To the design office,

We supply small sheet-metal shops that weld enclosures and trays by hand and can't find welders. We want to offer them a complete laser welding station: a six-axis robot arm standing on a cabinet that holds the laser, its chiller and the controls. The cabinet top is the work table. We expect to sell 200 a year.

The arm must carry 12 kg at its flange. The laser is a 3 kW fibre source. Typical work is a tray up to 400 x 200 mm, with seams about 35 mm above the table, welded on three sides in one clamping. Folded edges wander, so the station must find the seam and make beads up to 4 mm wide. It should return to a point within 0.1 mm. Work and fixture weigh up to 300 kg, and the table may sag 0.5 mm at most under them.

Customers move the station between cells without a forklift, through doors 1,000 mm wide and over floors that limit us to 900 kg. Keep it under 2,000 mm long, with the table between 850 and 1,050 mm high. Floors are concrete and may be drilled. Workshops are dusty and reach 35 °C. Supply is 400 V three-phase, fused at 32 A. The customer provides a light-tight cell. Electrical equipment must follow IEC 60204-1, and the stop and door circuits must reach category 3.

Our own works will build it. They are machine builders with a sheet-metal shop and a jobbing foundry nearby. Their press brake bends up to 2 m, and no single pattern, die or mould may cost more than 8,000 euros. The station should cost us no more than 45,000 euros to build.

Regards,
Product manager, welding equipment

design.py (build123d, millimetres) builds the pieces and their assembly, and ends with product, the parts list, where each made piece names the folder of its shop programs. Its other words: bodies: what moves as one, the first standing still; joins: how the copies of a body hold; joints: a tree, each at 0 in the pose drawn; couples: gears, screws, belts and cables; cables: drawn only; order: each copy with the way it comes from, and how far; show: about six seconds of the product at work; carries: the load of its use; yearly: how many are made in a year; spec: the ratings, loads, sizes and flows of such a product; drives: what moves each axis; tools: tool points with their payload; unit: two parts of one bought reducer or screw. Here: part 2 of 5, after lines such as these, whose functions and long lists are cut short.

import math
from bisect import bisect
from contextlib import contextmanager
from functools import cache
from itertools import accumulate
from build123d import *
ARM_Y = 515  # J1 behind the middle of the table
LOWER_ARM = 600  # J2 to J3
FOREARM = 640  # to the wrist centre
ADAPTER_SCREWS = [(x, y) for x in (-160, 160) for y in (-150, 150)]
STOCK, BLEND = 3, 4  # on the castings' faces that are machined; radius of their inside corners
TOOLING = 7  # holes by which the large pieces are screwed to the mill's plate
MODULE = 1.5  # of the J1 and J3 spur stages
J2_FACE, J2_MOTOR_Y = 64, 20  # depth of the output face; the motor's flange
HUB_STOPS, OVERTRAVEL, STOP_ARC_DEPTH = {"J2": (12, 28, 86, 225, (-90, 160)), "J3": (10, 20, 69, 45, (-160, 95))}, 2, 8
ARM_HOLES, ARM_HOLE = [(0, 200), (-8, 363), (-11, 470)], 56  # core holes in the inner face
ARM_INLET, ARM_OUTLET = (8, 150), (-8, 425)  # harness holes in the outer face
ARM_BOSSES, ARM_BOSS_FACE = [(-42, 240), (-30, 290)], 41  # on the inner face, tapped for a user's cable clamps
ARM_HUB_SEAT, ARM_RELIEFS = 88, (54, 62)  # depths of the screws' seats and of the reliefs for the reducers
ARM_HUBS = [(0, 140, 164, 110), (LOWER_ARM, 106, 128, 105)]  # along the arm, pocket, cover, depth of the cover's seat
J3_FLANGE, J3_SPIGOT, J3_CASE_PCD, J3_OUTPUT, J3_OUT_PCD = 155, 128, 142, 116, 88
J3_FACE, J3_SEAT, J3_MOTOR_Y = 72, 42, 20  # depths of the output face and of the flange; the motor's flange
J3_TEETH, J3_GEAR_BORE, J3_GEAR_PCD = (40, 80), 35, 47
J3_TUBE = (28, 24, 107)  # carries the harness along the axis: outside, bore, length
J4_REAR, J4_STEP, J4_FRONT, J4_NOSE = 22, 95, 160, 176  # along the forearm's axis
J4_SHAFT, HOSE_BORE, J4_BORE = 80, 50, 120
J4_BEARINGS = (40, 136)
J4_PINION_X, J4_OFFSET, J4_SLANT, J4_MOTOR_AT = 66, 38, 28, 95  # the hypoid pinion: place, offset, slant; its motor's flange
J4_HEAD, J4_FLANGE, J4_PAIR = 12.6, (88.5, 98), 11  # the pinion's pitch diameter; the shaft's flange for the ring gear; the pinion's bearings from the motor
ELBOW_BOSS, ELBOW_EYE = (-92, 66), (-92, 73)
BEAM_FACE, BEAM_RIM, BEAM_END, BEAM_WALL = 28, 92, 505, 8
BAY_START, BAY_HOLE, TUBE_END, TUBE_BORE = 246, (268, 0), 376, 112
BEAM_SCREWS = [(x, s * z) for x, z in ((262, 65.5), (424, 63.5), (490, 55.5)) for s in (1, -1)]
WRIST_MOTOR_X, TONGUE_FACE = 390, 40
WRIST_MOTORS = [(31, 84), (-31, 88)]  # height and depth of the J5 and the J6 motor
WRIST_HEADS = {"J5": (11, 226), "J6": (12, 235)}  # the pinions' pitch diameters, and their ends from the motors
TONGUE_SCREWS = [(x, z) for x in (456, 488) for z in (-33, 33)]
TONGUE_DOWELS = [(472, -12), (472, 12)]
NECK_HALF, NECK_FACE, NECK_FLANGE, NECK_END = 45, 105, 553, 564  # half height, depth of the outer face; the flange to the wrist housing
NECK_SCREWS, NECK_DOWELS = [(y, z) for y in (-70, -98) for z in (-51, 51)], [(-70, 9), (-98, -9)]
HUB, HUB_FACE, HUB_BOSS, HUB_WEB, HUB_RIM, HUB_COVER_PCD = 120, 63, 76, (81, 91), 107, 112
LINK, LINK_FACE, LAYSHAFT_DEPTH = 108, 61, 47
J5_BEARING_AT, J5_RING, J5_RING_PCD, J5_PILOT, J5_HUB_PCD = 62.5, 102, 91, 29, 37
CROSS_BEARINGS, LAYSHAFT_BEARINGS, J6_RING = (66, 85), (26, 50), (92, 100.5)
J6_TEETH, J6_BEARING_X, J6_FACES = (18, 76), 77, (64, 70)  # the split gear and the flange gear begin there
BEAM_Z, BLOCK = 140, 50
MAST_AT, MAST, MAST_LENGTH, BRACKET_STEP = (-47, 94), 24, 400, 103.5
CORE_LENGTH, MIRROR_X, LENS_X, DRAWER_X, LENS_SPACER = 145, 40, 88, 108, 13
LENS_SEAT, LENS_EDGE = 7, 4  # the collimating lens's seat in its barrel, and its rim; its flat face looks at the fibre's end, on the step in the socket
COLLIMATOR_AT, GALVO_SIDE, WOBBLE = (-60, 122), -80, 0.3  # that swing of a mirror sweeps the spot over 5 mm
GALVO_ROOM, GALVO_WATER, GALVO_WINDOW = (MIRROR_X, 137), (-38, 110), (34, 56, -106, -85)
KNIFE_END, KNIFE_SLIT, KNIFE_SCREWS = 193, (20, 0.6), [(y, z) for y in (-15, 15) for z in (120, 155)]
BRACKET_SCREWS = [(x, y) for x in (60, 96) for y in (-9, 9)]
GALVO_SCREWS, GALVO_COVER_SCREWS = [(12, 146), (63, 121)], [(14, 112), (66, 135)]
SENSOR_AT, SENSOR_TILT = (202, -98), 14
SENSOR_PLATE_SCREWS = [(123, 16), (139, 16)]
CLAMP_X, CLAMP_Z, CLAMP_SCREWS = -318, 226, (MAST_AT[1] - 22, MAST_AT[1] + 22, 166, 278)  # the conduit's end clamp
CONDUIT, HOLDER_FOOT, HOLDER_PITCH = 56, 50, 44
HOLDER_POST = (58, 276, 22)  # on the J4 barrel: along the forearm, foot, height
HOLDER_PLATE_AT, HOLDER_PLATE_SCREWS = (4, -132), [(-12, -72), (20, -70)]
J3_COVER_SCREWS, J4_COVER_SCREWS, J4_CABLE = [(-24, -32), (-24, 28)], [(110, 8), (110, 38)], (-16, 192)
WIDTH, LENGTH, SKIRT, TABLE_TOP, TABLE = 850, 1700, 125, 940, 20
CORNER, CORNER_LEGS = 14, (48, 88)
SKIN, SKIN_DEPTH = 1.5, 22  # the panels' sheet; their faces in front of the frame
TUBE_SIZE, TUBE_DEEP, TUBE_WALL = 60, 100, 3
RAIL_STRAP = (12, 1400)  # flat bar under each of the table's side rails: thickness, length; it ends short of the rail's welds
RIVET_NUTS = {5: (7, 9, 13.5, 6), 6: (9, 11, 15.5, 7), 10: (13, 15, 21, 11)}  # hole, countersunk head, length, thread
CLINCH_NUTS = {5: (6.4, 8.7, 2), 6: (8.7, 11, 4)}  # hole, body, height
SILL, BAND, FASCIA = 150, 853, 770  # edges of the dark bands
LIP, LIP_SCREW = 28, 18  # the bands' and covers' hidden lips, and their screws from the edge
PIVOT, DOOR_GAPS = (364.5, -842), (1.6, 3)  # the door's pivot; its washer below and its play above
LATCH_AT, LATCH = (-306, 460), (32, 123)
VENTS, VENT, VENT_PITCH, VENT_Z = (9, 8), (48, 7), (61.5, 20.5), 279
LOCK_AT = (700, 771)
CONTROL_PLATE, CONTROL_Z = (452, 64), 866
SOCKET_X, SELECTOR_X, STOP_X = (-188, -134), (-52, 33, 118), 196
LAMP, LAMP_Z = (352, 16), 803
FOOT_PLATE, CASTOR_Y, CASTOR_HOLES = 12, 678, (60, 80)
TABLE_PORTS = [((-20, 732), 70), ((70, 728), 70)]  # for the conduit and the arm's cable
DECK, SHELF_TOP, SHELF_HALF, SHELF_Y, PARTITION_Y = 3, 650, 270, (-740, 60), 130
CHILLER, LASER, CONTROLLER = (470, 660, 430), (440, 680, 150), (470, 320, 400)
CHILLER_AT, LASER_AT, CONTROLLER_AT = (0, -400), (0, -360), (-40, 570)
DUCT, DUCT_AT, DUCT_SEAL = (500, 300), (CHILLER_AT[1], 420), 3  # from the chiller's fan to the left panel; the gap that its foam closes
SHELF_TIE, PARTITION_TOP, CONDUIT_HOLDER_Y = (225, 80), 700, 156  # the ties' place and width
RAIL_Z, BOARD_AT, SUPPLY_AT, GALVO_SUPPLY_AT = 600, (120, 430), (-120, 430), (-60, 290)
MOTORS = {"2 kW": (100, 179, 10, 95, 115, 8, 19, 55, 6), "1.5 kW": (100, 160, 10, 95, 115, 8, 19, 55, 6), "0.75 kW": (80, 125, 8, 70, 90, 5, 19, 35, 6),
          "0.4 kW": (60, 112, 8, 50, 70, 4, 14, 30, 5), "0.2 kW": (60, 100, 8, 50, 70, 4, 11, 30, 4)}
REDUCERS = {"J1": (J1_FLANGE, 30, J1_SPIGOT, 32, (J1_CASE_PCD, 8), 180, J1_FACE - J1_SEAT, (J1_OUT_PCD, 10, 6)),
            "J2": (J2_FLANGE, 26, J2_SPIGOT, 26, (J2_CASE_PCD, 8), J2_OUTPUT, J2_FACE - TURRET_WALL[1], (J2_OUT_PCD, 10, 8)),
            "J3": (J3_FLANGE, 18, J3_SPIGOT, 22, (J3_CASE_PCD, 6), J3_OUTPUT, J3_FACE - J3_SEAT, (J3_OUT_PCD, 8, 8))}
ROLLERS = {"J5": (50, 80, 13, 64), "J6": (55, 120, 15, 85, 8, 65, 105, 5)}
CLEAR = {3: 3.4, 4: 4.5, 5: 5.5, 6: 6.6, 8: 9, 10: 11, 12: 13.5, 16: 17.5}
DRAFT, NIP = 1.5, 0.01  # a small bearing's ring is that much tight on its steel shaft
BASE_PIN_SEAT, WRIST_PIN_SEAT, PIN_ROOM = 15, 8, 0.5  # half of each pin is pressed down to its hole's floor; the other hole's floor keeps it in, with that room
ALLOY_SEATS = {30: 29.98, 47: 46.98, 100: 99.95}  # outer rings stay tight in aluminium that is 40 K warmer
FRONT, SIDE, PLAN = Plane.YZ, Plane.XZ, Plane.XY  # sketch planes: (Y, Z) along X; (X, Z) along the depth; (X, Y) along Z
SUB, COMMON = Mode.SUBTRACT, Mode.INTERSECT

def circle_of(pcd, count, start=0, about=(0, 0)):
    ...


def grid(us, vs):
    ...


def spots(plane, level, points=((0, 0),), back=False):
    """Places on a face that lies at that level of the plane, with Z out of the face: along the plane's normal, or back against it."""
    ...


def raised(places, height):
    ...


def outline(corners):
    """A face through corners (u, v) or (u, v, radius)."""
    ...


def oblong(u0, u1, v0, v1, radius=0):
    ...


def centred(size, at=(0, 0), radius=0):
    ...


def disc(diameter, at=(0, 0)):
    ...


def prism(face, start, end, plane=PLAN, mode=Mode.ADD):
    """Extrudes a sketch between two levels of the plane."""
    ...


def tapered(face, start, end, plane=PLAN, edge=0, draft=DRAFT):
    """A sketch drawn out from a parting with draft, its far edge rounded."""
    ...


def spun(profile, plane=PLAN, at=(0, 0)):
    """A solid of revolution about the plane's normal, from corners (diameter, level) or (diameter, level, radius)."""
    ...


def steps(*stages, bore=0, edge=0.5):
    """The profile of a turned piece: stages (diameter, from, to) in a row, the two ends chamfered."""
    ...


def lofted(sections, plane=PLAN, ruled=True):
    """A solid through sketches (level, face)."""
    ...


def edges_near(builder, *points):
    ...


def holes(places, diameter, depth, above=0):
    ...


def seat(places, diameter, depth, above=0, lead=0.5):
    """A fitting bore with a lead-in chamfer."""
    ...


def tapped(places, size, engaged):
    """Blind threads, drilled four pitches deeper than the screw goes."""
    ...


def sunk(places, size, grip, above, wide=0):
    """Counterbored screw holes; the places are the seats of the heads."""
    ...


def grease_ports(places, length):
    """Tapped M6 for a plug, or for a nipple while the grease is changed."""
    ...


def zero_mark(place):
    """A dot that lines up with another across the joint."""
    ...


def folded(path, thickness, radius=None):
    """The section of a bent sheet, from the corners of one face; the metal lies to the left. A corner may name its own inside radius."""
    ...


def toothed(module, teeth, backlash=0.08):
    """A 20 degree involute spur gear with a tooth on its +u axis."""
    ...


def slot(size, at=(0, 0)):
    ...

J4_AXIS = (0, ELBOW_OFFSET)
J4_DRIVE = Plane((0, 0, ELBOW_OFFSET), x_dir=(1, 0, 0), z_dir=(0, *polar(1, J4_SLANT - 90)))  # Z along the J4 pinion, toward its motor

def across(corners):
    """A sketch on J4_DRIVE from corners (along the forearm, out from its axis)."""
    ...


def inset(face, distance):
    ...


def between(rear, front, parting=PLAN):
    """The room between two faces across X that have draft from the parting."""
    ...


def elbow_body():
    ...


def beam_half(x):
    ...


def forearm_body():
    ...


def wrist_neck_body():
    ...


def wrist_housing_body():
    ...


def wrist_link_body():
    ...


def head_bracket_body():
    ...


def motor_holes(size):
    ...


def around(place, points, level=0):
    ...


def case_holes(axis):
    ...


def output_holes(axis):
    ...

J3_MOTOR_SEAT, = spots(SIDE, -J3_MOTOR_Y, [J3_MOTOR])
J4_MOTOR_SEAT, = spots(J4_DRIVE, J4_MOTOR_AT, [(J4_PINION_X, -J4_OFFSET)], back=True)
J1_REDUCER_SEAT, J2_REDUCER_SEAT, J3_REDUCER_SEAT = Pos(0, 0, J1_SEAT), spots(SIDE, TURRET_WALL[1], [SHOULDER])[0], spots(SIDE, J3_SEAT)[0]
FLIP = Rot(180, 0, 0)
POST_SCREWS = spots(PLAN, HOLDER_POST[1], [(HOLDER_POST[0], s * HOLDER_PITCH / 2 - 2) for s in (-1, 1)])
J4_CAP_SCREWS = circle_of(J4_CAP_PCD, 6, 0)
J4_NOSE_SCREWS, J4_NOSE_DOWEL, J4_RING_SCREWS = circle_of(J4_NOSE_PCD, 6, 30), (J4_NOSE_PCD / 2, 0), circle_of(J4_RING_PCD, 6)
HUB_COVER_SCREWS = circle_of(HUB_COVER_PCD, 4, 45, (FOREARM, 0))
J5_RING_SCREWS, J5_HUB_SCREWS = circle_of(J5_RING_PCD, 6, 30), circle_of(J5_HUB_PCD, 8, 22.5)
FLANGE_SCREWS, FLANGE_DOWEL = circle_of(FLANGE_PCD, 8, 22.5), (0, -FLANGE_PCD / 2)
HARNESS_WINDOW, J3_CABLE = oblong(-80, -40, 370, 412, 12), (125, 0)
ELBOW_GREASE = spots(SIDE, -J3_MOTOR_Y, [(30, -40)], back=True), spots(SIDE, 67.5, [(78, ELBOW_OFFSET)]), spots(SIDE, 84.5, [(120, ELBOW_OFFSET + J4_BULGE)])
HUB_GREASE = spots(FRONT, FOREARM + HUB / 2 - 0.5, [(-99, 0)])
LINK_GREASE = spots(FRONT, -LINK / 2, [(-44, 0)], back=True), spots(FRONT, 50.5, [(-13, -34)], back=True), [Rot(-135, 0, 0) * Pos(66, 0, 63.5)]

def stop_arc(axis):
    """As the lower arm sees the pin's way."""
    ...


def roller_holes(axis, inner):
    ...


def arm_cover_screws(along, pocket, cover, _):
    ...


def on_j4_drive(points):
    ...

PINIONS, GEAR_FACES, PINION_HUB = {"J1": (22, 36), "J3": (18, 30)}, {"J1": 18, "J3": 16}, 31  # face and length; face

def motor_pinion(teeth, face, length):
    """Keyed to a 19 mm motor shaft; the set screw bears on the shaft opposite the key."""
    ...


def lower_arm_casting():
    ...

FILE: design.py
def make_lower_arm():
    with BuildPart() as arm:
        add(lower_arm_casting())
        holes(spots(SIDE, 120, [(u + du, v) for u, v in ARM_HOLES for du in (-18, 18)]), TOOLING, 24)  # in line with the core holes
        for hub, axis, face, clear, size in zip(ARM_HUBS, ("J2", "J3"), (J2_FACE, J3_FACE), ARM_RELIEFS, (10, 8)):
            along, pocket, cover, rim_depth = hub
            holes(spots(SIDE, clear, [(0, along)], back=True), REDUCERS[axis][0] + 8, 0, 20)
            seat(spots(SIDE, clear, [(0, along)], back=True), REDUCERS[axis][5], face - clear)
            holes(spots(SIDE, rim_depth, [(0, along)]), cover + 1, 0, 14)
            holes(spots(SIDE, rim_depth, [(0, along)]), pocket, rim_depth - ARM_HUB_SEAT)
            holes(around(spots(SIDE, ARM_HUB_SEAT, [(0, along)])[0], output_holes(axis)), CLEAR[size], ARM_HUB_SEAT - face)
            holes(spots(SIDE, ARM_HUB_SEAT, [(0, along + REDUCERS[axis][7][0] / 2)]), 8, ARM_HUB_SEAT - face)  # dowel
            tapped(spots(SIDE, rim_depth, arm_cover_screws(*hub)), 4, 8)
            prism(Pos(0, along) * stop_arc(axis), clear - 1, clear + STOP_ARC_DEPTH, SIDE, SUB)
        holes(spots(SIDE, ARM_HUB_SEAT, [(0, LOWER_ARM)]), J3_TUBE[0] + 4, ARM_HUB_SEAT - J3_FACE)
        holes(spots(SIDE, 114, [ARM_OUTLET]), 36, 14)
        tapped(spots(SIDE, ARM_BOSS_FACE, ARM_BOSSES, back=True), 5, 6)
    return arm.part


def hub_cover(diameter, screws, size):
    with BuildPart() as cover:
        prism(disc(diameter), 0, 2)
        holes(spots(PLAN, 2, screws), CLEAR[size], 2)
    return cover.part


def make_shoulder_cover():
    return hub_cover(ARM_HUBS[0][2], arm_cover_screws(0, *ARM_HUBS[0][1:]), 4)


def make_elbow_cover():
    with BuildPart() as cover:
        add(hub_cover(ARM_HUBS[1][2], arm_cover_screws(0, *ARM_HUBS[1][1:]), 4))
        holes(spots(PLAN, 2), 28, 2)  # the harness enters J3 here
    return cover.part


# ======== Elbow ========


def elbow_core():
    """The J4 barrel's bore with its two prints."""
    return spun([(0, -30), (95, -30), (95, 57), (J4_BORE - 2 * STOCK, 60), (J4_BORE - 2 * STOCK, 220), (0, 220)], FRONT, J4_AXIS) & between(-20, 205, SIDE)


@cache
def elbow_outside():
    with BuildPart() as outside:
        add(elbow_body())
        add(tapered(disc(J3_SPIGOT - 4), 50, 0.5, SIDE, 5, 2), mode=SUB)
        add(tapered(outline([(26, 92, 8), (78, 52, 8), (104, 96, 8), (104, 120, 8), (34, 120, 8)]), 42, 0.5, SIDE, 4, 2), mode=SUB)  # lightens the web
    return outside.part


@cache
def elbow_casting():
    return elbow_outside() - elbow_core()


def make_elbow_housing():
    axis = lambda x, back=False: spots(FRONT, x, [J4_AXIS], back)
    with BuildPart() as housing:
        add(elbow_casting())
        prism(oblong(-150, 90, -95, 88), J3_SEAT, 50, SIDE, SUB)
        seat([J3_REDUCER_SEAT], J3_SPIGOT, J3_SEAT + 7)
        tapped(around(J3_REDUCER_SEAT, case_holes("J3")), 6, 12)
        prism(oblong(-150, 90, -95, 86), -30, -J3_MOTOR_Y, SIDE, SUB)
        seat([J3_MOTOR_SEAT * FLIP], MOTORS["0.75 kW"][3], 40)
        tapped(around(J3_MOTOR_SEAT * FLIP, motor_holes("0.75 kW")), 5, 8)
        tapped(spots(SIDE, -J3_MOTOR_Y, J3_COVER_SCREWS, back=True), 4, 7)
        tapped(spots(SIDE, -J3_MOTOR_Y, HOLDER_PLATE_SCREWS, back=True), 6, 10)
        holes(spots(SIDE, -J3_MOTOR_Y, back=True), J3_TUBE[0] + 4, 2)
        seat(spots(SIDE, 2 - J3_MOTOR_Y, back=True), J3_TUBE[0], 12)
        tapped(spots(SIDE, -14, [ELBOW_EYE], back=True), 8, 12)  # for an eyebolt
        holes(axis(J4_FRONT), 200, 0, 10)
        seat(axis(J4_FRONT), J4_BORE, J4_FRONT - 56)
        seat(axis(56), ALLOY_SEATS[100], 56 - J4_BEARINGS[0])
        tapped(around(axis(J4_FRONT)[0], J4_CAP_SCREWS), 5, 9)
        prism(across([(10, -8), (140, -8), (140, 95), (10, 95)]), J4_MOTOR_AT, 105, J4_DRIVE, SUB)
        seat([J4_MOTOR_SEAT * FLIP], MOTORS["0.4 kW"][3], 3.3)
        seat([J4_MOTOR_SEAT * FLIP * Pos(0, 0, -3.3)], ALLOY_SEATS[47], J4_PAIR + 25 - 3.3)  # the pinion's bearings take its thrust off the motor
        for diameter, depth in ((36, 43), (20, J4_MOTOR_AT - 29)):
            holes([J4_MOTOR_SEAT * FLIP], diameter, depth)
        tapped(around(J4_MOTOR_SEAT * FLIP, motor_holes("0.4 kW")), 4, 8)
        tapped(spots(J4_DRIVE, J4_MOTOR_AT, on_j4_drive(J4_COVER_SCREWS)), 4, 8)
        prism(oblong(10, 87, -55, 29, 6.5), HOLDER_POST[1], 290, mode=SUB)
        tapped(POST_SCREWS, 6, 10)
        for ports, length in zip(ELBOW_GREASE, (14, 9, 27)):
            grease_ports(ports, length)
    return housing.part


def make_j3_pinion():
    return motor_pinion(J3_TEETH[0], *PINIONS["J3"])


def make_j3_gear():
    with BuildPart() as gear:
        prism(toothed(MODULE, J3_TEETH[1]) - disc(J3_GEAR_BORE), 0, GEAR_FACES["J3"])
        sunk(spots(PLAN, 4.5, circle_of(J3_GEAR_PCD, 6), back=True), 4, 12, 5)
    return gear.part


def make_j3_tube():
    outside, bore, length = J3_TUBE
    with BuildPart() as tube:
        add(spun(steps((outside - 0.04, 0, length - 1.9), (outside + 3.6, length - 1.9, length), bore=bore)))
    return tube.part


J3_COVER_LEVELS, J4_COVER_LEVELS = (J3_MOTOR_Y, 132, 152), (J4_MOTOR_AT, 175, 216)  # rim, widest section, top


def j3_cover_blank():
    """Outside and core, with stock on rim and top."""
    shape = lambda grow: outline([(-136 - grow, -46 - grow, 12), (0.7 * grow - 13, -50 - 2 * grow, 12), (0.7 * grow - 13, 44 + 2 * grow, 16), (-92, 45 + grow, 30), (-136 - grow, 44.5 + 0.7 * grow, 14)])
    rim_level, widest, top = J3_COVER_LEVELS
    with BuildPart() as core:
        prism(oblong(-133.5, -36, -43, 42.5, 9), 4 - top, 2 - rim_level, SIDE)
        prism(oblong(-46, -16, -20, 16, 4), 4 - top, 2 - rim_level, SIDE)
        fillet(core.edges().group_by(Axis.Y)[-1], 3)
        add(tapered(oblong(-133.5, -16, -43, 42.5, 9), 2 - rim_level, 14, SIDE, draft=4))
    return lofted([(2 - rim_level, shape(1.5)), (-widest, shape(5)), (-top - 2, shape(1))], SIDE), core.part


def make_j3_motor_cover():
    outside, core = j3_cover_blank()
    with BuildPart() as cover:
        add(outside)
        add(core, mode=SUB)
        prism(oblong(-160, 0, -80, 80), -J3_COVER_LEVELS[2], -J3_MOTOR_Y, SIDE, COMMON)
        sunk(spots(SIDE, -J3_MOTOR_Y - 23, J3_COVER_SCREWS, back=True), 4, 23, 120, 10)
        holes(spots(FRONT, -5, [J3_CABLE]), 20, 14)  # the motor's lead passes with its plugs
    return cover.part


def j4_cover_blank():
    """Outside and core, along the J4 pinion, with stock on rim and top."""
    shape = lambda grow: across([(28 - 2 * grow, -4, 8), (123, -4, 8), (123, 48, 8), (92, 79, 8), (36 - grow, 79, 8), (28 - 2 * grow, 68, 6)])
    room = across([(32, 0, 5), (99.5, 0, 5), (99.5, 66, 4), (90, 75, 4), (38, 75, 4), (32, 68, 4)])
    rim_level, widest, top = J4_COVER_LEVELS
    with BuildPart() as core:
        prism(room, rim_level - 2, top - 4)
        fillet(core.edges().group_by(Axis.Z)[-1], 3)
        add(tapered(room, rim_level - 2, rim_level - 32, draft=4))
    return lofted([(rim_level - 2, shape(0)), (widest, inset(shape(9), -1.6)), (top + 2, shape(3))]), core.part


def make_j4_motor_cover():
    outside, core = j4_cover_blank()
    with BuildPart() as cover:
        add(outside)
        add(core, mode=SUB)
        prism(oblong(-10, 140, -100, 20), J4_MOTOR_AT, J4_COVER_LEVELS[2], mode=COMMON)
        sunk(spots(PLAN, J4_MOTOR_AT + 22, on_j4_drive(J4_COVER_SCREWS)), 4, 22, 110, 10)
        holes(spots(FRONT, 0, [J4_CABLE], back=True), 20, 40)
    return cover.part


def make_j4_shaft():
    rear, front = J4_BEARINGS
    with BuildPart() as shaft:
        add(spun(steps((J4_SHAFT + 0.02, rear - 6, rear + 10), (85, rear + 10, 75), (88, 75, J4_FLANGE[0]), (114, *J4_FLANGE), (85, J4_FLANGE[1], front), (J4_SHAFT + 0.02, front, front + 11), (J4_SHAFT - 0.04, front + 11, J4_NOSE), bore=HOSE_BORE)))
        sunk(spots(PLAN, 118, J4_NOSE_SCREWS, back=True), 6, 60, 90)
        holes(spots(PLAN, J4_FLANGE[1], J4_RING_SCREWS), CLEAR[5], 10)
        holes(spots(PLAN, J4_NOSE, [J4_NOSE_DOWEL]), 5, 8)
    return shaft.part


def make_j4_cap():
    front, face = J4_BEARINGS[1], J4_FRONT + 9
    with BuildPart() as cap:
        add(spun([(J4_BORE - 1.08, front), (J4_BORE - 0.08, front + 0.5), (J4_BORE - 0.08, J4_FRONT), (148, J4_FRONT), (148, face - 1), (146, face), (101, face), (100, face - 0.5), (100, face - 10),
                  (95, face - 10), (95, front + 11), (ALLOY_SEATS[100], front + 11), (ALLOY_SEATS[100], front + 0.5), (101, front)]))
        sunk(spots(PLAN, J4_FRONT + 3.5, J4_CAP_SCREWS), 5, 4, 6)
        zero_mark(spots(SIDE, -74, [(0, J4_FRONT + 4)], back=True)[0])
    return cap.part


def make_holder_post():
    with BuildPart() as post:
        prism(oblong(30, 86, -34, 28, 6), HOLDER_POST[1], sum(HOLDER_POST[1:]))
        holes(raised(POST_SCREWS, HOLDER_POST[2]), CLEAR[6], HOLDER_POST[2])
    return post.part


PLATE_HOLDER = spots(SIDE, -J3_MOTOR_Y - 6, [(HOLDER_PLATE_AT[0], HOLDER_PLATE_AT[1] + s * HOLDER_PITCH / 2) for s in (-1, 1)], back=True)


def make_holder_plate():
    x, z = HOLDER_PLATE_AT
    with BuildPart() as plate:
        prism(oblong(x - 28, x + 28, z - 36, -60, 8), -J3_MOTOR_Y - 6, -J3_MOTOR_Y, SIDE)
        holes(spots(SIDE, -J3_MOTOR_Y, HOLDER_PLATE_SCREWS), CLEAR[6], 6)
        holes(PLATE_HOLDER, 6, 6)
    return plate.part


# ======== Forearm ========


@cache
def forearm_cores():
    """The hose passage and the motor bay, each with its prints."""
    with BuildPart() as passage:
        add(spun([(0, 120), (HOSE_BORE - 2 * STOCK, 120), (HOSE_BORE - 2 * STOCK, 198), (TUBE_BORE, 198), (TUBE_BORE, 550), (0, 550)], FRONT) & between(135, 538))
        prism(outline([(-BEAM_FACE, 0), (1.5 - BEAM_FACE, 60), (80, 60), (80, -60), (1.5 - BEAM_FACE, -60)]), 100, 600, FRONT, COMMON)
        fillet(edges_near(passage, (198, TUBE_BORE / 2, 0), *((x, -BEAM_FACE, s * z) for x, z in ((198, 25), (TUBE_END, 49)) for s in (1, -1))), 3)
    inner = lambda x: beam_half(x) - BEAM_WALL
    with BuildPart() as bay:
        prism(outline([(BAY_START, -inner(0), 10), (405, -inner(0), 60), (520, -inner(520), 60), (545, -inner(520)), (545, inner(520)), (520, inner(520), 60), (405, inner(0), 60), (BAY_START, inner(0), 10)]), 35, 125, SIDE)
        prism(outline([(430, -30), (440, -TONGUE_FACE - STOCK), (560, -TONGUE_FACE - STOCK), (560, -30)]), -80, 80, mode=SUB)  # leaves the pad for the wrist
        fillet(edges_near(bay, (BAY_START, -35, 0), *((x, y, s * z) for x, y, z in ((437, -39, 58), (478, -43, 53)) for s in (1, -1))), 3)
        prism(outline([(200, 70), (200, -70), (541, -70), (543, 0), (541, 70)]), 0, 130, SIDE, COMMON)
        prism(outline([(0, 70), (0, -70), (-122, -70), (-124, 0), (-122, 70)]), 200, 560, FRONT, COMMON)
    return passage.part, bay.part


@cache
def forearm_casting():
    with BuildPart() as casting:
        add(forearm_body())
        add(forearm_cores(), mode=SUB)
    return casting.part


def make_forearm():
    rear = spots(FRONT, J4_NOSE - 4, back=True)
    with BuildPart() as forearm:
        add(forearm_casting())
        holes(rear, 200, 0, 10)
        seat(rear, J4_SHAFT, 4)
        holes(rear, HOSE_BORE, 28)
        tapped(spots(FRONT, J4_NOSE, J4_NOSE_SCREWS, back=True), 6, 12)
        holes(spots(FRONT, J4_NOSE, [J4_NOSE_DOWEL], back=True), 5, 10)
        zero_mark(Pos(J4_NOSE + 1, 0, 61))
        prism(oblong(200, 520, -80, 80), BEAM_RIM, 110, SIDE, SUB)
        prism(oblong(425, 530, -47.5, 47.5, 9), TONGUE_FACE, 50, SIDE, SUB)
        tapped(spots(SIDE, BEAM_RIM, BEAM_SCREWS), 4, 9)
        holes(spots(SIDE, 36, [BAY_HOLE]), 28, 14)  # wrist motors' cables
        sunk(spots(SIDE, TONGUE_FACE - 7, TONGUE_SCREWS, back=True), 6, 7, 12)
        holes(spots(SIDE, TONGUE_FACE, TONGUE_DOWELS), 6, WRIST_PIN_SEAT + PIN_ROOM)
    return forearm.part


@cache
def forearm_cover_body():
    edge = lambda x, less: beam_half(x) - less
    plan = lambda x0, x1, less: outline([(x0, -edge(0, less), 8), (405, -edge(0, less), 60), (x1, -edge(x1, less), 6), (x1, edge(x1, less), 6), (405, edge(0, less), 60), (x0, edge(0, less), 8)])
    end = BEAM_END + STOCK
    with BuildPart() as body:
        add(lofted([(BEAM_RIM - 2.5, plan(238.2, end - 0.2, 0.2)), (BEAM_RIM, plan(238, end, 0)), (NECK_FACE + 1, plan(246, end - 0.5, 0.5)), (NECK_FACE + 4.5, plan(252, BEAM_END, 3))], SIDE))
        add(lofted([(NECK_FACE, oblong(250, 440, -65.6, 65.6, 16)), (118, oblong(274, 418, -65.2, 65.2, 12)), (122.5, oblong(282, 411, -62, 62, 10))], SIDE))
    return body.part


def make_forearm_cover():
    with BuildPart() as cover:
        add(forearm_cover_body())
        prism(oblong(200, 520, -80, 80), 80, BEAM_RIM, SIDE, SUB)
        prism(oblong(285, 408, -62, 62, 8), 80, 117, SIDE, SUB)
        prism(oblong(286, 407, -60, 60, 7), 80, 119.2, SIDE, SUB)
        prism(oblong(400, 520, -48.5, 48.5), 80, NECK_FACE + 1, SIDE, SUB)
        for x, z in BEAM_SCREWS:  # the heads' seats are open to the edge
            prism(slot((9, 29), (x, z + math.copysign(10, z))), BEAM_RIM + 6, 130, SIDE, SUB)
        holes(spots(SIDE, BEAM_RIM + 6, BEAM_SCREWS), CLEAR[4], 6)
    return cover.part


# ======== Wrist ========


def pinion_axes(x, back=False):
    return spots(FRONT, x, [(-depth, z) for z, depth in WRIST_MOTORS], back)


def make_wrist_neck():
    mouths = pinion_axes(WRIST_MOTOR_X, True)
    with BuildPart() as neck:
        add(wrist_neck_body())
        for start, end in ((380, WRIST_MOTOR_X), (NECK_END, 570)):
            prism(oblong(-130, -40, -70, 70), start, end, FRONT, SUB)
        seat(mouths, MOTORS["0.2 kW"][3], 3.3)
        holes(mouths, 20, 54)  # room for the couplings, the pinions' tails and their lock nuts
        holes(pinion_axes(NECK_END), 24, 12)
        holes(pinion_axes(NECK_END), 12, NECK_END - WRIST_MOTOR_X)
        tapped([spot for mouth in mouths for spot in around(mouth, motor_holes("0.2 kW"))], 4, 8)
        prism(oblong(430, 530, -60, 60), 30, TONGUE_FACE, SIDE, SUB)
        tapped(spots(SIDE, TONGUE_FACE, TONGUE_SCREWS, back=True), 6, 13)
        holes(spots(SIDE, TONGUE_FACE, TONGUE_DOWELS, back=True), 6, WRIST_PIN_SEAT)
        prism(oblong(518, 580, -70, 70), 30, HUB_FACE, SIDE, SUB)
        for s in (-1, 1):  # seats of the screws' heads
            prism(oblong(535, NECK_FLANGE, *sorted((s * (NECK_HALF + 0.2), s * 70))), 50, 120, SIDE, SUB)
        holes(spots(FRONT, NECK_END, NECK_SCREWS), CLEAR[6], NECK_END - NECK_FLANGE)
        holes(spots(FRONT, NECK_END, NECK_DOWELS), 6, WRIST_PIN_SEAT + PIN_ROOM)
    return neck.part


def make_wrist_housing():
    hub = lambda depth, back=False: spots(SIDE, depth, [(FOREARM, 0)], back)
    mouths, room = pinion_axes(NECK_END, True), J5_RING + 2
    with BuildPart() as housing:
        add(wrist_housing_body())
        prism(oblong(NECK_END, 710, -70, 70), HUB_FACE, HUB_RIM, SIDE, COMMON)
        seat(hub(HUB_FACE, True), J5_RING + 6, 3)  # seal
        holes(hub(HUB_FACE, True), room, HUB_BOSS - HUB_FACE)
        prism(disc(room, (FOREARM, 0)) - disc(60, (FOREARM, 0)), HUB_BOSS, HUB_WEB[0], SIDE, SUB)
        seat(hub(HUB_BOSS, True), J5_PILOT, HUB_WEB[1] - HUB_BOSS)
        holes(hub(HUB_RIM), room, HUB_RIM - HUB_WEB[1])
        holes(around(hub(HUB_WEB[1])[0], J5_HUB_SCREWS), CLEAR[4], HUB_WEB[1] - HUB_BOSS)
        tapped(spots(SIDE, HUB_RIM, HUB_COVER_SCREWS), 3, 6)
        seat(mouths, ALLOY_SEATS[30], 20)  # each pinion's pair of bearings, between two shims
        for mouth, (_, end) in zip(mouths, WRIST_HEADS.values()):
            holes([mouth], 18, WRIST_MOTOR_X + end + 1 - NECK_END)
        tapped(spots(FRONT, NECK_END, NECK_SCREWS, back=True), 6, 14)
        holes(spots(FRONT, NECK_END, NECK_DOWELS, back=True), 6, WRIST_PIN_SEAT)
        grease_ports(HUB_GREASE, 9)
        zero_mark(Pos(FOREARM, -HUB_FACE - 6, HUB / 2 - 0.5))  # meets the link's with the flange pointing down
    return housing.part


def make_j5_hub():  # Z points to the link; its flange clamps the J5 bearing's inner ring, and its bore carries the cross shaft
    seat_d, start, end, pilot_end, shoulder = ROLLERS["J5"][0] - 0.02, J5_BEARING_AT, HUB_BOSS - 0.2, HUB_WEB[1] + 2, CROSS_BEARINGS[1] + 6.5
    recess = CROSS_BEARINGS[0] - 0.5
    profile = [(42, start - 2), (58, start - 2), (58, start), (seat_d, start), (seat_d, end - 0.5), (seat_d - 1, end), (J5_PILOT - 0.02, end), (J5_PILOT - 0.02, pilot_end - 0.5), (J5_PILOT - 1.02, pilot_end),
               (21, pilot_end), (21, shoulder), (LAYSHAFT_BORE, shoulder), (LAYSHAFT_BORE, recess + 0.5), (LAYSHAFT_BORE + 1, recess), (42, recess)]
    with BuildPart() as hub:
        add(spun([(diameter, -depth) for diameter, depth in profile]))
        holes(spots(PLAN, -recess, J5_HUB_SCREWS), 4, end - recess)
    return hub.part


def make_wrist_cover():
    return hub_cover(HUB, circle_of(HUB_COVER_PCD, 4, 45), 3)


LAYSHAFT_AT, LAYSHAFT_BORE = (-LAYSHAFT_DEPTH, 0), 24.03  # retaining compound holds the outer rings against the mitre's thrust


def make_wrist_link():
    front = spots(FRONT, J6_BEARING_X)
    with BuildPart() as link:
        add(wrist_link_body())
        prism(oblong(-60, 90, -70, 70), LINK_FACE + 1, 70, SIDE, SUB)
        holes(spots(SIDE, LINK_FACE + 1), J5_RING, 1)
        holes(spots(SIDE, LINK_FACE), 62, 1)
        holes(spots(SIDE, LINK_FACE), 46, 31)  # room for the mitre pair
        sunk(spots(SIDE, 39, J5_RING_SCREWS, back=True), 4, 23, 16)
        holes(raised(front, 2), 160, 0, 10)
        holes(raised(front, 2), ROLLERS["J6"][1], 2)
        for diameter, depth in ((90, 1), (82, 19), (63, 24), (56, 32)):  # relief, gear room, seal, hose
            holes(front, diameter, depth)
        for diameter, to in ((LAYSHAFT_BORE, LAYSHAFT_BEARINGS[0] - 0.5), (21, 15)):
            holes(spots(FRONT, J6_BEARING_X, [LAYSHAFT_AT]), diameter, J6_BEARING_X - to)
        tapped(around(front[0], roller_holes("J6", False)), 5, 10.5)
        for ports, length in zip(LINK_GREASE, (33, 9, 24)):
            grease_ports(ports, length)
        zero_mark(spots(FRONT, -LINK / 2, [(4 - LINK_FACE, 0)], back=True)[0])
        zero_mark(spots(SIDE, -63.5, [(J6_BEARING_X - 3, 0)], back=True)[0])
    return link.part


MITRE_PIN = 20.5


def make_layshaft():
    with BuildPart() as shaft:
        add(spun(steps((9.98, 11, LAYSHAFT_BEARINGS[0]), (12 + NIP, LAYSHAFT_BEARINGS[0], LAYSHAFT_BEARINGS[1] + 6), (14.5, LAYSHAFT_BEARINGS[1] + 6, J6_FACES[0] + 0.5))))
        prism(toothed(1, J6_TEETH[0]), J6_FACES[0], J6_BEARING_X - 1)
        holes(spots(FRONT, 5, [(0, MITRE_PIN)]), 3, 10)
    return shaft.part


def make_flange_gear():
    with BuildPart() as gear:
        prism(toothed(1, J6_TEETH[1]), J6_FACES[1], J6_BEARING_X)
        add(spun(steps((ROLLERS["J6"][0] - 0.02, 52, J6_BEARING_X + 5))))
        holes(spots(PLAN, 90), HOSE_BORE, 40)
        holes(spots(PLAN, J6_BEARING_X, roller_holes("J6", True)[::2]), CLEAR[5], 12)
    return gear.part


def make_split_gear():  # the flange gear's other half; it is turned against the pinion's free flank, in the play of its holes, before the screws are tightened
    with BuildPart() as gear:
        prism(toothed(1, J6_TEETH[1]), *J6_FACES)
        seat(spots(PLAN, J6_FACES[1]), ROLLERS["J6"][0], 6)
        holes(spots(PLAN, J6_FACES[1], roller_holes("J6", True)[::2]), CLEAR[5], 6)
    return gear.part


def make_tool_flange():  # hollow tool flange: pilot 80, eight M4 and a dowel on a 65 circle
    with BuildPart() as flange:
        add(spun(steps((ROLLERS["J6"][0] - 0.02, -13, -8), (79.98, -8, 0), bore=HOSE_BORE)))
        sunk(spots(PLAN, -5.3, roller_holes("J6", True)[1::2]), 5, 2.7, 6)
        holes(spots(PLAN, 0, FLANGE_SCREWS + [FLANGE_DOWEL]), 4, 8)
        zero_mark(spots(FRONT, -40, [(0, -5)], back=True)[0])
    return flange.part


# ======== Head ========

BACK, FACE = BEAM_Z - BLOCK / 2, BEAM_Z + BLOCK / 2  # the core block's rear and front
ON_BEAM, WATER_AT = (0, BEAM_Z), (81, BACK + 7)

GALVO_1 = Plane((MIRROR_X, *COLLIMATOR_AT), x_dir=(-1, 0, 1), z_dir=(0, 1, 0)).location  # X is the mirror's normal, Z its shaft
GALVO_2 = Plane((MIRROR_X, COLLIMATOR_AT[0], BEAM_Z), x_dir=(0, 1, -1), z_dir=(-1, 0, 0)).location
GALVO_GRUBS = spots(PLAN, 104, [(MIRROR_X, -75.5), (5, COLLIMATOR_AT[0])], back=True) + spots(PLAN, 156, [(62, COLLIMATOR_AT[0])])
CELL_SCREWS = spots(SIDE, -BLOCK / 2, [(MIRROR_X - 16, BEAM_Z + 16), (MIRROR_X + 16, BEAM_Z - 16)], back=True)
DRAWER_SCREWS = spots(SIDE, -BLOCK / 2, [(DRAWER_X + 5, BEAM_Z + s * 20.5) for s in (-1, 1)], back=True)
TUBE_SCREWS = spots(FRONT, 0, [(s * 21, BEAM_Z) for s in (-1, 1)], back=True)
WATER_PORTS = spots(SIDE, BLOCK / 2, [WATER_AT]) + spots(SIDE, -BLOCK / 2, [WATER_AT], back=True)
KNIFE_GRUB, CAMERA_GRUB, AIR_PORT = spots(SIDE, BLOCK / 2, [(140, BEAM_Z)]), spots(PLAN, BEAM_Z - 17, [(-68, 0)], back=True), spots(PLAN, BACK, [(KNIFE_END - 6.5, 0)], back=True)
GALVO_CABLE, RING_GRUB = spots(PLAN, 104, [(MIRROR_X, -95)], back=True), spots(SIDE, BLOCK / 2, [(LENS_X + 12, BEAM_Z)])
MAST_DOWEL = (8.5, 0)  # from the mast's axis; keeps it from turning
AIR_SLOT, AIR_PLENUM = oblong(162, KNIFE_END + 6, -10, 10, 4.5), slot((23, 5), (0, BEAM_Z - 16))
AIR_SLIT = centred((KNIFE_SLIT[0], 13), (0, BEAM_Z - 9.5))
GALVO_PORTS = spots(FRONT, 0, [GALVO_WATER], back=True) + spots(FRONT, 72, [GALVO_WATER])
SOCKET_PORTS = [Rot(0, 0, angle) * spots(FRONT, 16, [(0, 21)])[0] for angle in (140, 220)]
SOCKET_GRUB, CAP_GRUB = spots(FRONT, 17, [(0, 31)]), spots(FRONT, -17, [(0, 7)], back=True)
MAST_SEAT, = spots(FRONT, -2, [MAST_AT], back=True)
SENSOR_PLACE = Location((*SENSOR_AT, FACE), (0, 0, SENSOR_TILT))
SENSOR_SCREWS = [(-37, -16), (-37, 16)]


def make_head_bracket():
    with BuildPart() as bracket:
        add(head_bracket_body())
        prism(oblong(-80, 60, -60, 130), -10, -2, FRONT, SUB)
        holes(spots(FRONT, -2, back=True), 80, 2)
        holes(spots(FRONT, 0, back=True), 30, 15)
        sunk(spots(FRONT, 13, [(v, -u) for u, v in FLANGE_SCREWS]), 4, 13, 6)
        holes(spots(FRONT, 0, [(FLANGE_DOWEL[1], -FLANGE_DOWEL[0])], back=True), 4, 8)
        sunk(spots(FRONT, 13, [MAST_AT]), 8, 15, 6)
        holes(around(MAST_SEAT, [MAST_DOWEL]), 4, 8)
        prism(oblong(-10, 120, -45, 45), BACK, 125, mode=SUB)
        prism(oblong(-10, 120, -70, 0.5 - BLOCK / 2), BRACKET_STEP, 125, mode=SUB)  # clears the galvo block
        sunk(spots(PLAN, BACK - 9, BRACKET_SCREWS, back=True), 5, 9, 8)
    return bracket.part


def make_core_block():
    bottom = spots(FRONT, CORE_LENGTH, [ON_BEAM])
    with BuildPart() as block:
        prism(centred((BLOCK, BLOCK), ON_BEAM, 2), 0, CORE_LENGTH, FRONT)
        prism(oblong(70, 76, -30, 30), FACE - 2, FACE, mode=SUB)  # parts the mirror's section from the lens's
        holes(bottom, 22, CORE_LENGTH)
        holes(bottom, 30, CORE_LENGTH - LENS_X)
        holes(spots(SIDE, BLOCK / 2, [(MIRROR_X, BEAM_Z)]), 20, 12)  # beam in
        holes(spots(SIDE, -BLOCK / 2, [(MIRROR_X, BEAM_Z)], back=True), 28, 40)  # mirror cell
        prism(oblong(DRAWER_X, DRAWER_X + 10, BEAM_Z - 16.5, BEAM_Z + 16.5, 4.5), -BLOCK / 2, 17, SIDE, SUB)
        tapped(CELL_SCREWS + DRAWER_SCREWS + TUBE_SCREWS, 3, 6)
        tapped(spots(SIDE, BLOCK / 2, GALVO_SCREWS), 4, 8)
        tapped(spots(PLAN, BACK, BRACKET_SCREWS, back=True), 5, 7)
        tapped(spots(PLAN, FACE, SENSOR_PLATE_SCREWS), 4, 6)
        holes(KNIFE_GRUB + RING_GRUB, 4, 12)
        holes(WATER_PORTS[:1], 4.2, BLOCK)  # cooling water
        holes(WATER_PORTS, 5, 8)
    return block.part


def make_galvo_block():
    y = COLLIMATOR_AT[0]
    with BuildPart() as block:
        prism(oblong(0, 72, 104, 156, 2), BLOCK / 2, -GALVO_SIDE, SIDE)
        holes(spots(SIDE, BLOCK / 2, [GALVO_ROOM], back=True), 29, 47)  # the mirrors' room, which an O-ring seals to the core block
        holes(spots(SIDE, BLOCK / 2, [GALVO_ROOM], back=True), 34, 1.1)
        for port, diameter in zip(GALVO_PORTS, (4.2, 3.8)):  # cooling water, drilled from both ends
            holes([port], diameter, 40)
        holes(GALVO_PORTS, 5, 8)
        holes(spots(FRONT, 0, [COLLIMATOR_AT], back=True), 24, 10)
        holes(spots(FRONT, 0, [COLLIMATOR_AT], back=True), 18, 36)
        holes(spots(SIDE, -GALVO_SIDE, [(MIRROR_X, COLLIMATOR_AT[1])]), 22, 30)
        holes(spots(FRONT, 72, [(y, BEAM_Z)]), 22, 30)
        sunk(spots(SIDE, 62, GALVO_SCREWS), 4, 37, 18)
        tapped(spots(SIDE, -GALVO_SIDE, GALVO_COVER_SCREWS), 3, 6)
        holes(GALVO_GRUBS, 4, 8)
    return block.part


def make_galvo_cover():
    with BuildPart() as cover:
        prism(oblong(8, 74, 104, 144, 3), -GALVO_SIDE, 110, SIDE)
        holes(spots(SIDE, -GALVO_SIDE, [(MIRROR_X, COLLIMATOR_AT[1])], back=True), 28, 27)
        sunk(spots(SIDE, 104, GALVO_COVER_SCREWS), 3, 24, 6)
        holes(GALVO_CABLE, 16, 14)
        prism(oblong(*GALVO_WINDOW, 3), 142, 144, mode=SUB)
    return cover.part


def make_galvo_window():  # dark inlay in the galvo cover's front
    with BuildPart() as window:
        prism(inset(oblong(*GALVO_WINDOW, 3), 0.2), 142, 144)
    return window.part


def make_galvo_cap():
    with BuildPart() as cap:
        add(spun([(22.1, 0), (33, 0), (34, 0.5), (34, 31), (30, 33), (6, 33), (6, 29), (22.1, 29)]))
        holes(CAP_GRUB, 4, 8)
    return cap.part


def make_collimator_barrel():
    with BuildPart() as barrel:
        add(spun([(16, -9), (23, -9), (23.97, -8.5), (23.97, 0), (34, 0), (34, 36), (32, 37), (22, 37), (22, 25), (20, 25), (20, LENS_SEAT), (16, LENS_SEAT)]))
        holes(SOCKET_GRUB, 4, 8)
    return barrel.part


def make_lens_ring():  # shuts in the focus lens at one end and the window at the other
    with BuildPart() as ring:
        add(spun([(26, 0), (29.4, 0), (29.96, 0.3), (29.96, 15.7), (29.4, 16), (22, 16), (22, 4), (26, 4)]))
    return ring.part


def make_lens_spacer():  # a wave washer behind it bears on the fibre socket, and presses the collimating lens onto its seat
    with BuildPart() as spacer:
        add(spun(steps((19.9, 0, LENS_SPACER), bore=16, edge=0.3)))
    return spacer.part


def make_camera_tube():
    with BuildPart() as tube:
        prism(centred((33, 34), ON_BEAM, 2), -75, -6, FRONT)
        prism(centred((BLOCK, 34), ON_BEAM, 2), -6, 0, FRONT)
        holes(spots(FRONT, 0, [ON_BEAM]), 22, 75)
        holes(raised(TUBE_SCREWS, 6), CLEAR[3], 6)
        holes(CAMERA_GRUB, 4, 8)
    return tube.part


def make_window_drawer():
    with BuildPart() as drawer:
        prism(oblong(DRAWER_X + 0.1, DRAWER_X + 9.9, BEAM_Z - 16.4, BEAM_Z + 16.4, 4.5), -BLOCK / 2, 16.5, SIDE)
        prism(oblong(DRAWER_X - 3, DRAWER_X + 13, BACK + 0.5, FACE - 0.5, 2), -BLOCK / 2 - 5, -BLOCK / 2, SIDE)
        holes(spots(FRONT, DRAWER_X, [ON_BEAM], back=True), 22, 10)
        holes(spots(FRONT, DRAWER_X, [ON_BEAM], back=True), 25.1, 4.2)  # the window, and the ring that holds it and seals it to the lens ring
        holes(raised(DRAWER_SCREWS, 5), CLEAR[3], 5)
    return drawer.part


def make_air_knife():
    with BuildPart() as knife:
        prism(centred((38, 38), ON_BEAM, 3), CORE_LENGTH, KNIFE_END, FRONT)
        prism(oblong(-19, 19, BACK, BEAM_Z, 3), KNIFE_END - 15, KNIFE_END, FRONT)  # boss for the fitting
        prism(disc(29.96, ON_BEAM), CORE_LENGTH - 10, CORE_LENGTH, FRONT)
        holes(spots(FRONT, KNIFE_END, [ON_BEAM]), 22, 58)
        prism(AIR_PLENUM, KNIFE_END - 10, KNIFE_END, FRONT, SUB)
        prism(AIR_SLIT, KNIFE_END - KNIFE_SLIT[1], KNIFE_END, FRONT, SUB)  # under the plate it blows a sheet of air across the whole opening
        prism(AIR_SLOT, BEAM_Z + 4, FACE, mode=SUB)  # the sheet leaves here
        holes(AIR_PORT, 5, 8)
        tapped(spots(FRONT, KNIFE_END, KNIFE_SCREWS), 3, 5)
    return knife.part


def make_knife_plate():
    with BuildPart() as plate:
        prism(oblong(-22, 22, BACK - 1, BEAM_Z + 22, 3) - disc(22, ON_BEAM), KNIFE_END, KNIFE_END + 5, FRONT)
        holes(spots(FRONT, KNIFE_END + 5, KNIFE_SCREWS), CLEAR[3], 5)
    return plate.part


def make_sensor_plate():
    with BuildPart() as plate:
        prism(outline([(108, 24, 2), (150, 24, 2), (150, -72, 4), (168, -80, 4), (180, -130, 4), (108, -130, 3)]), FACE, FACE + 5)
        for x, y in SENSOR_PLATE_SCREWS:  # slots that set the sensor's lead
            prism(slot((4.5, 30), (x, y - 11)), FACE, FACE + 5, mode=SUB)
        holes(around(SENSOR_PLACE, SENSOR_SCREWS, 5), CLEAR[4], 5)
    return plate.part


def make_mast():
    with BuildPart() as mast:
        add(spun(steps((MAST, 0, MAST_LENGTH), edge=1)))
        tapped(spots(PLAN, 0, back=True), 8, 12)
        holes(spots(PLAN, 0, [MAST_DOWEL], back=True), 4, 8)
    return mast.part


def make_conduit_clamp():
    """One of two like halves. Its parting is Y = 0; a pair is drawn shut on the mast and the conduit's end by screws from both sides."""
    z0, z1 = CLAMP_SCREWS[0] - 8, CLAMP_SCREWS[-1] + 9
    with BuildPart() as half:
        prism(outline([(0.5, z0), (17, z0, 2), (17, CLAMP_SCREWS[1] + 10, 2), (14, CLAMP_SCREWS[1] + 20, 11), (14, CLAMP_Z - 46, 11), (43, CLAMP_Z - 22, 26), (43, CLAMP_Z + 22, 26), (14, CLAMP_Z + 41, 11), (14, z1, 2), (0.5, z1)]), -24, 24, FRONT)
        holes(spots(FRONT, 24, [(0, MAST_AT[1])]), MAST, 48)
        holes(spots(FRONT, 24, [(0, CLAMP_Z)]), 72, 48)
        sunk(spots(SIDE, -9.5, [(12, z) for z in CLAMP_SCREWS], back=True), 5, 9, 10)
        holes(spots(SIDE, 0, [(-12, z) for z in CLAMP_SCREWS]), 5, 18)
    return half.part


def make_conduit_end():  # the groove that takes the conduit's last rib is drawn as a plain bore
    with BuildPart() as end:
        add(spun([(CONDUIT + 0.4, -42), (64, -42), (78, -31), (78, -24.2), (72, -24.2), (72, 24.2), (78, 24.2), (80, 30), (88, 36), (88, 44), (84, 48), (72, 48), (CONDUIT + 0.4, 34)]))
    return end.part


# ======== Cabinet ========

SIDE_X, END_Y, UNDER = WIDTH / 2, LENGTH / 2, TABLE_TOP - TABLE
FRAME_X, FRAME_Y, MIDDLE = SIDE_X - SKIN_DEPTH, END_Y - SKIN_DEPTH, (SKIRT + UNDER) / 2
COVER_X, COVER_Y = SIDE_X - CORNER_LEGS[0], END_Y - CORNER_LEGS[1]
POST_X, POST_Y = FRAME_X - TUBE_SIZE / 2, FRAME_Y - TUBE_DEEP / 2
CLEAR_X, CLEAR_Y = FRAME_X - TUBE_SIZE, FRAME_Y - TUBE_DEEP  # between the uprights
END_RAIL_Y, LOW_RAIL, DECK_Z = FRAME_Y - TUBE_SIZE / 2, SKIRT + TUBE_SIZE / 2, SKIRT + TUBE_SIZE
COVER_SCREWS = [MIDDLE + z for z in (-300, 0, 300)]
BAND_SCREWS, END_SCREWS, STUDS = (-660, -220, 220, 660), (-250, 0, 250), (-500, 500)
DECK_RAILS, DECK_X = (-END_RAIL_Y, -270, 270, END_RAIL_Y), 322
TOP_CROSS_RAILS, HEADER = (-450, END_RAIL_Y), FASCIA - SILL - 2 * LIP_SCREW + LOW_RAIL
ARM_BEAMS, TABLE_SCREW_Y, TABLE_SCREW_X = (ARM_Y - 160, ARM_Y + 140), (-640, 0, 640), 260
TABLE_SCREWS = grid((-POST_X, POST_X), TABLE_SCREW_Y) + grid((-TABLE_SCREW_X, TABLE_SCREW_X), ARM_BEAMS)
SHELF_SCREWS = grid((-SHELF_HALF - 19, SHELF_HALF + 19), (-600, -340, -80))
PARTITION_SCREWS = [(x, PARTITION_Y - 22) for x in (-240, 0, 240)]
SUPPLY_HOLES = [(-39, 0), (39, 0)]
RAIL_SCREWS, SUPPLY_SCREWS = [(x, RAIL_Z) for x in (-215, 215)], [(x + u, z + v) for x, z in (SUPPLY_AT, GALVO_SUPPLY_AT) for u, v in SUPPLY_HOLES]
TIE_FOOT, TIE_HEAD = grid((-25, 25), [SHELF_Y[1] - 16]), grid((-25, 25), [SHELF_TOP + 24])
TIES = [Pos(s * SHELF_TIE[0], 0, 0) for s in (-1, 1)]
TIES_FEET, TIES_HEADS = ([(s * SHELF_TIE[0] + x, v) for s in (-1, 1) for x, v in screws] for screws in (TIE_FOOT, TIE_HEAD))
PARTITION_HOLDER = grid((-HOLDER_PITCH / 2, HOLDER_PITCH / 2), [CONDUIT_HOLDER_Y])
DUCT_SCREWS = grid((DUCT_AT[0] - 220, DUCT_AT[0] + 220), (DUCT_AT[1] - DUCT[1] / 2 - 17, DUCT_AT[1] + DUCT[1] / 2 + 17))
KEEPER_SCREW, KEEPER_PITCH = 20, 30
KEEPER_SCREWS, PARTITION_PORTS = grid([KEEPER_SCREW], (-KEEPER_PITCH / 2, KEEPER_PITCH / 2)), [(-200, 290), (200, 290)]
SWITCHES = SOCKET_X + SELECTOR_X + (STOP_X,)


def corners_of(size, at=(0, 0)):
    return grid((at[0] - size[0] / 2, at[0] + size[0] / 2), (at[1] - size[1] / 2, at[1] + size[1] / 2))


def ears(size, at=(0, 0)):
    """The four screws of a cabinet unit."""
    return corners_of((size[0] - 60, size[1] + 24), at)


FLOOR_NUTS = SHELF_SCREWS + PARTITION_SCREWS + ears(CHILLER, CHILLER_AT) + ears(CONTROLLER, CONTROLLER_AT)


def frame_tube(width, height, start, end, plane):
    prism(centred((width, height), radius=2 * TUBE_WALL), start, end, plane)
    prism(centred((width - 2 * TUBE_WALL, height - 2 * TUBE_WALL), radius=TUBE_WALL), start, end, plane, SUB)


def wall_holes(places, size):
    """Countersunk for a rivet nut, since the wall is too thin for a thread."""
    hole, head, *_ = RIVET_NUTS[size]
    seat(places, hole, TUBE_WALL + 2, lead=(head - hole) / 2)


def make_upright():
    heights = [z - MIDDLE for z in COVER_SCREWS]
    pairs = lambda z: [s * (z - MIDDLE) + t * KEEPER_PITCH / 2 for s in (-1, 1) for t in (-1, 1)]
    with BuildPart() as tube:
        frame_tube(TUBE_SIZE, TUBE_DEEP, SKIRT - MIDDLE, UNDER - MIDDLE, PLAN)
        wall_holes(spots(SIDE, TUBE_DEEP / 2, grid([COVER_X - LIP_SCREW - POST_X], heights)) + spots(FRONT, TUBE_SIZE / 2, grid([POST_Y - COVER_Y + LIP_SCREW], heights)), 5)
        wall_holes(spots(SIDE, -TUBE_DEEP / 2, grid([TUBE_SIZE / 2 - 1 - KEEPER_SCREW], pairs(LOCK_AT[1])), back=True), 5)
        wall_holes(spots(FRONT, -TUBE_SIZE / 2, grid([1 + KEEPER_SCREW - TUBE_DEEP / 2], pairs(LATCH_AT[1])), back=True), 5)
    return tube.part


def make_top_rail():
    with BuildPart() as tube:
        frame_tube(TUBE_SIZE, TUBE_DEEP, -CLEAR_Y, CLEAR_Y, SIDE)
        wall_holes(spots(FRONT, TUBE_SIZE / 2, grid(BAND_SCREWS, [BAND - LIP_SCREW - UNDER + TUBE_DEEP / 2])), 5)
        wall_holes(spots(PLAN, TUBE_DEEP / 2, grid([0], TABLE_SCREW_Y)), 10)
    return tube.part


def make_rail_strap():  # stiffens a top rail against the table's load
    thickness, length = RAIL_STRAP
    with BuildPart() as strap:
        prism(centred((TUBE_SIZE, thickness)), -length / 2, length / 2, SIDE)
    return strap.part


def make_bottom_rail():
    with BuildPart() as tube:
        frame_tube(TUBE_SIZE, TUBE_SIZE, -CLEAR_Y, CLEAR_Y, SIDE)
        wall_holes(spots(FRONT, TUBE_SIZE / 2, grid(BAND_SCREWS, [SILL + LIP_SCREW - LOW_RAIL])), 5)
    return tube.part


def make_cross_rail():
    with BuildPart() as tube:
        frame_tube(TUBE_SIZE, TUBE_SIZE, -CLEAR_X, CLEAR_X, FRONT)
        wall_holes(spots(SIDE, TUBE_SIZE / 2, grid(END_SCREWS, [SILL + LIP_SCREW - LOW_RAIL])), 5)
        wall_holes(spots(PLAN, TUBE_SIZE / 2, grid((-DECK_X, DECK_X), [0])), 6)
    return tube.part


def make_arm_beam():
    with BuildPart() as tube:
        frame_tube(TUBE_SIZE, TUBE_DEEP, -CLEAR_X, CLEAR_X, FRONT)
        wall_holes(spots(PLAN, TUBE_DEEP / 2, grid((-TABLE_SCREW_X, TABLE_SCREW_X), [0])), 10)
    return tube.part


def make_foot_plate():
    with BuildPart() as plate:
        prism(oblong(-48, 48, -TUBE_DEEP / 2, POST_Y - CASTOR_Y + 55, 6), -FOOT_PLATE, 0)
        holes(spots(PLAN, 0, [(0, POST_Y - END_RAIL_Y)]), 20, FOOT_PLATE)
        holes(spots(PLAN, 0, corners_of(CASTOR_HOLES, (0, POST_Y - CASTOR_Y))), 8, FOOT_PLATE)
    return plate.part


def make_table():
    with BuildPart() as table:
        prism(centred((WIDTH, LENGTH), radius=CORNER), UNDER, TABLE_TOP)
        for at, diameter in TABLE_PORTS:
            holes(spots(PLAN, TABLE_TOP, [at]), diameter, TABLE)
        holes(spots(PLAN, TABLE_TOP, [(y, ARM_Y - x) for x, y in ADAPTER_SCREWS]), 12, TABLE)
        with Locations(*spots(PLAN, TABLE_TOP, TABLE_SCREWS)):
            CounterSinkHole(CLEAR[10] / 2, 11.2, TABLE, 90)
    return table.part


def make_corner_cover():  # drawn about the cabinet's middle, for the front right corner
    x, y, heights = FRAME_X + SKIN, FRAME_Y + SKIN, [z - MIDDLE for z in COVER_SCREWS]
    with BuildPart() as cover:
        prism(folded([(COVER_X - LIP, -y), (COVER_X, -y), (COVER_X, -END_Y), (SIDE_X, -END_Y, CORNER - SKIN), (SIDE_X, -COVER_Y), (x, -COVER_Y), (x, LIP - COVER_Y)], SKIN), SKIRT - MIDDLE, UNDER - MIDDLE)
        holes(spots(SIDE, y, grid([COVER_X - LIP_SCREW], heights)) + spots(FRONT, x, grid([LIP_SCREW - COVER_Y], heights)), CLEAR[5], SKIN)
    return cover.part


def side_band(path, screw_z):
    with BuildPart() as band:
        prism(folded(path, SKIN), 0.5 - COVER_Y, COVER_Y - 0.5, SIDE)
        for s in (-1, 1):  # clears the corner covers' lips
            prism(oblong(0, FRAME_X + 5, *sorted((s * (COVER_Y - LIP - 2), s * END_Y))), 0, TABLE_TOP, mode=SUB)
        holes(spots(FRONT, FRAME_X + SKIN, grid(BAND_SCREWS, [screw_z])), CLEAR[5], SKIN)
    return band.part


def make_top_band():
    return side_band([(FRAME_X + SKIN, BAND - LIP), (FRAME_X + SKIN, BAND), (SIDE_X, BAND), (SIDE_X, UNDER), (FRAME_X + 6, UNDER)], BAND - LIP_SCREW)


def make_bottom_band():
    with BuildPart() as band:
        add(side_band([(SIDE_X, SKIRT), (SIDE_X, SILL), (FRAME_X + SKIN, SILL), (FRAME_X + SKIN, SILL + LIP)], SILL + LIP_SCREW))
        holes(spots(PLAN, SILL, grid([SIDE_X - 10], STUDS)), 4, SKIN)
    return band.part


def front_band(path, screw_z, edge):
    with BuildPart() as band:
        prism(folded(path, SKIN), 0.5 - COVER_X, COVER_X - 0.5, FRONT)
        for s in (-1, 1):  # clears the corner covers' lips
            prism(oblong(*sorted((s * (COVER_X - LIP - 2), s * SIDE_X)), -FRAME_Y - 5, 0), 0, TABLE_TOP, mode=SUB)
        holes(spots(SIDE, FRAME_Y + SKIN, grid(END_SCREWS, [screw_z])), CLEAR[5], SKIN)
        holes(spots(PLAN, edge + SKIN, [PIVOT]), 8.2, 2 * SKIN)
    return band.part


def make_front_band():
    return front_band([(-FRAME_Y - SKIN, SILL + LIP), (-FRAME_Y - SKIN, SILL), (-END_Y, SILL), (-END_Y, SKIRT)], SILL + LIP_SCREW, SILL)


def make_fascia():
    with BuildPart() as fascia:
        add(front_band([(-FRAME_Y - 6, UNDER), (-END_Y, UNDER), (-END_Y, FASCIA), (-FRAME_Y - SKIN, FASCIA), (-FRAME_Y - SKIN, FASCIA - LIP)], FASCIA - LIP_SCREW, FASCIA))
        for s in (-1, 1):  # the key reaches the door's pivot here
            prism(oblong(*sorted((s * (COVER_X - LIP - 2), s * SIDE_X)), UNDER - 3.5, TABLE_TOP), 0, LENGTH, SIDE, SUB)
        holes(spots(SIDE, END_Y, grid(SWITCHES, [CONTROL_Z])), 22.5, SKIN)  # 22 mm switch holes
        prism(slot((LAMP[0] - 16, 6), (0, LAMP_Z)), END_Y - SKIN, END_Y, SIDE, SUB)
    return fascia.part


def make_control_plate():
    with BuildPart() as plate:
        prism(centred(CONTROL_PLATE, (0, CONTROL_Z), 6), END_Y, END_Y + 3, SIDE)
        holes(spots(SIDE, END_Y + 3, grid(SWITCHES, [CONTROL_Z])), 22.5, 3)  # 22 mm switch holes
    return plate.part


def make_lamp_strip():
    with BuildPart() as strip:
        prism(centred(LAMP, (0, LAMP_Z), 3), END_Y, END_Y + 4, SIDE)
    return strip.part


def tray(half, low, high, deep, side_deep):
    """A panel whose face lies on Y = 0, with four flanges toward +Y and open corners."""
    prism(folded([(deep, high), (0, high), (0, low), (deep, low)], SKIN), 2 * SKIN - half, half - 2 * SKIN, FRONT)
    prism(folded([(-half, side_deep), (-half, 0), (half, 0), (half, side_deep)], SKIN), low + 2 * SKIN, high - 2 * SKIN)


def double_d(play=0.0):
    """The cam locks' barrel: 19 across, 16 over its flats."""
    return (disc(19 + play) & centred((16 + play, 30))).face()


def make_door():
    (columns, rows), (dx, dz) = VENTS, VENT_PITCH
    with BuildPart() as door:
        tray(COVER_X - 3, SILL + DOOR_GAPS[0], FASCIA - DOOR_GAPS[1], 16, 11)
        with BuildSketch(SIDE):
            with Locations((0, VENT_Z)):
                with GridLocations(dx, dz, columns, rows):
                    SlotOverall(*VENT)
            with Locations(LATCH_AT):
                RectangleRounded(LATCH[0] - 6, LATCH[1] - 10, 2)
        extrude(amount=-SKIN, mode=SUB)
        holes(spots(PLAN, FASCIA, [(PIVOT[0], PIVOT[1] + END_Y)]), CLINCH_NUTS[5][0], FASCIA - SILL)
    return door.part
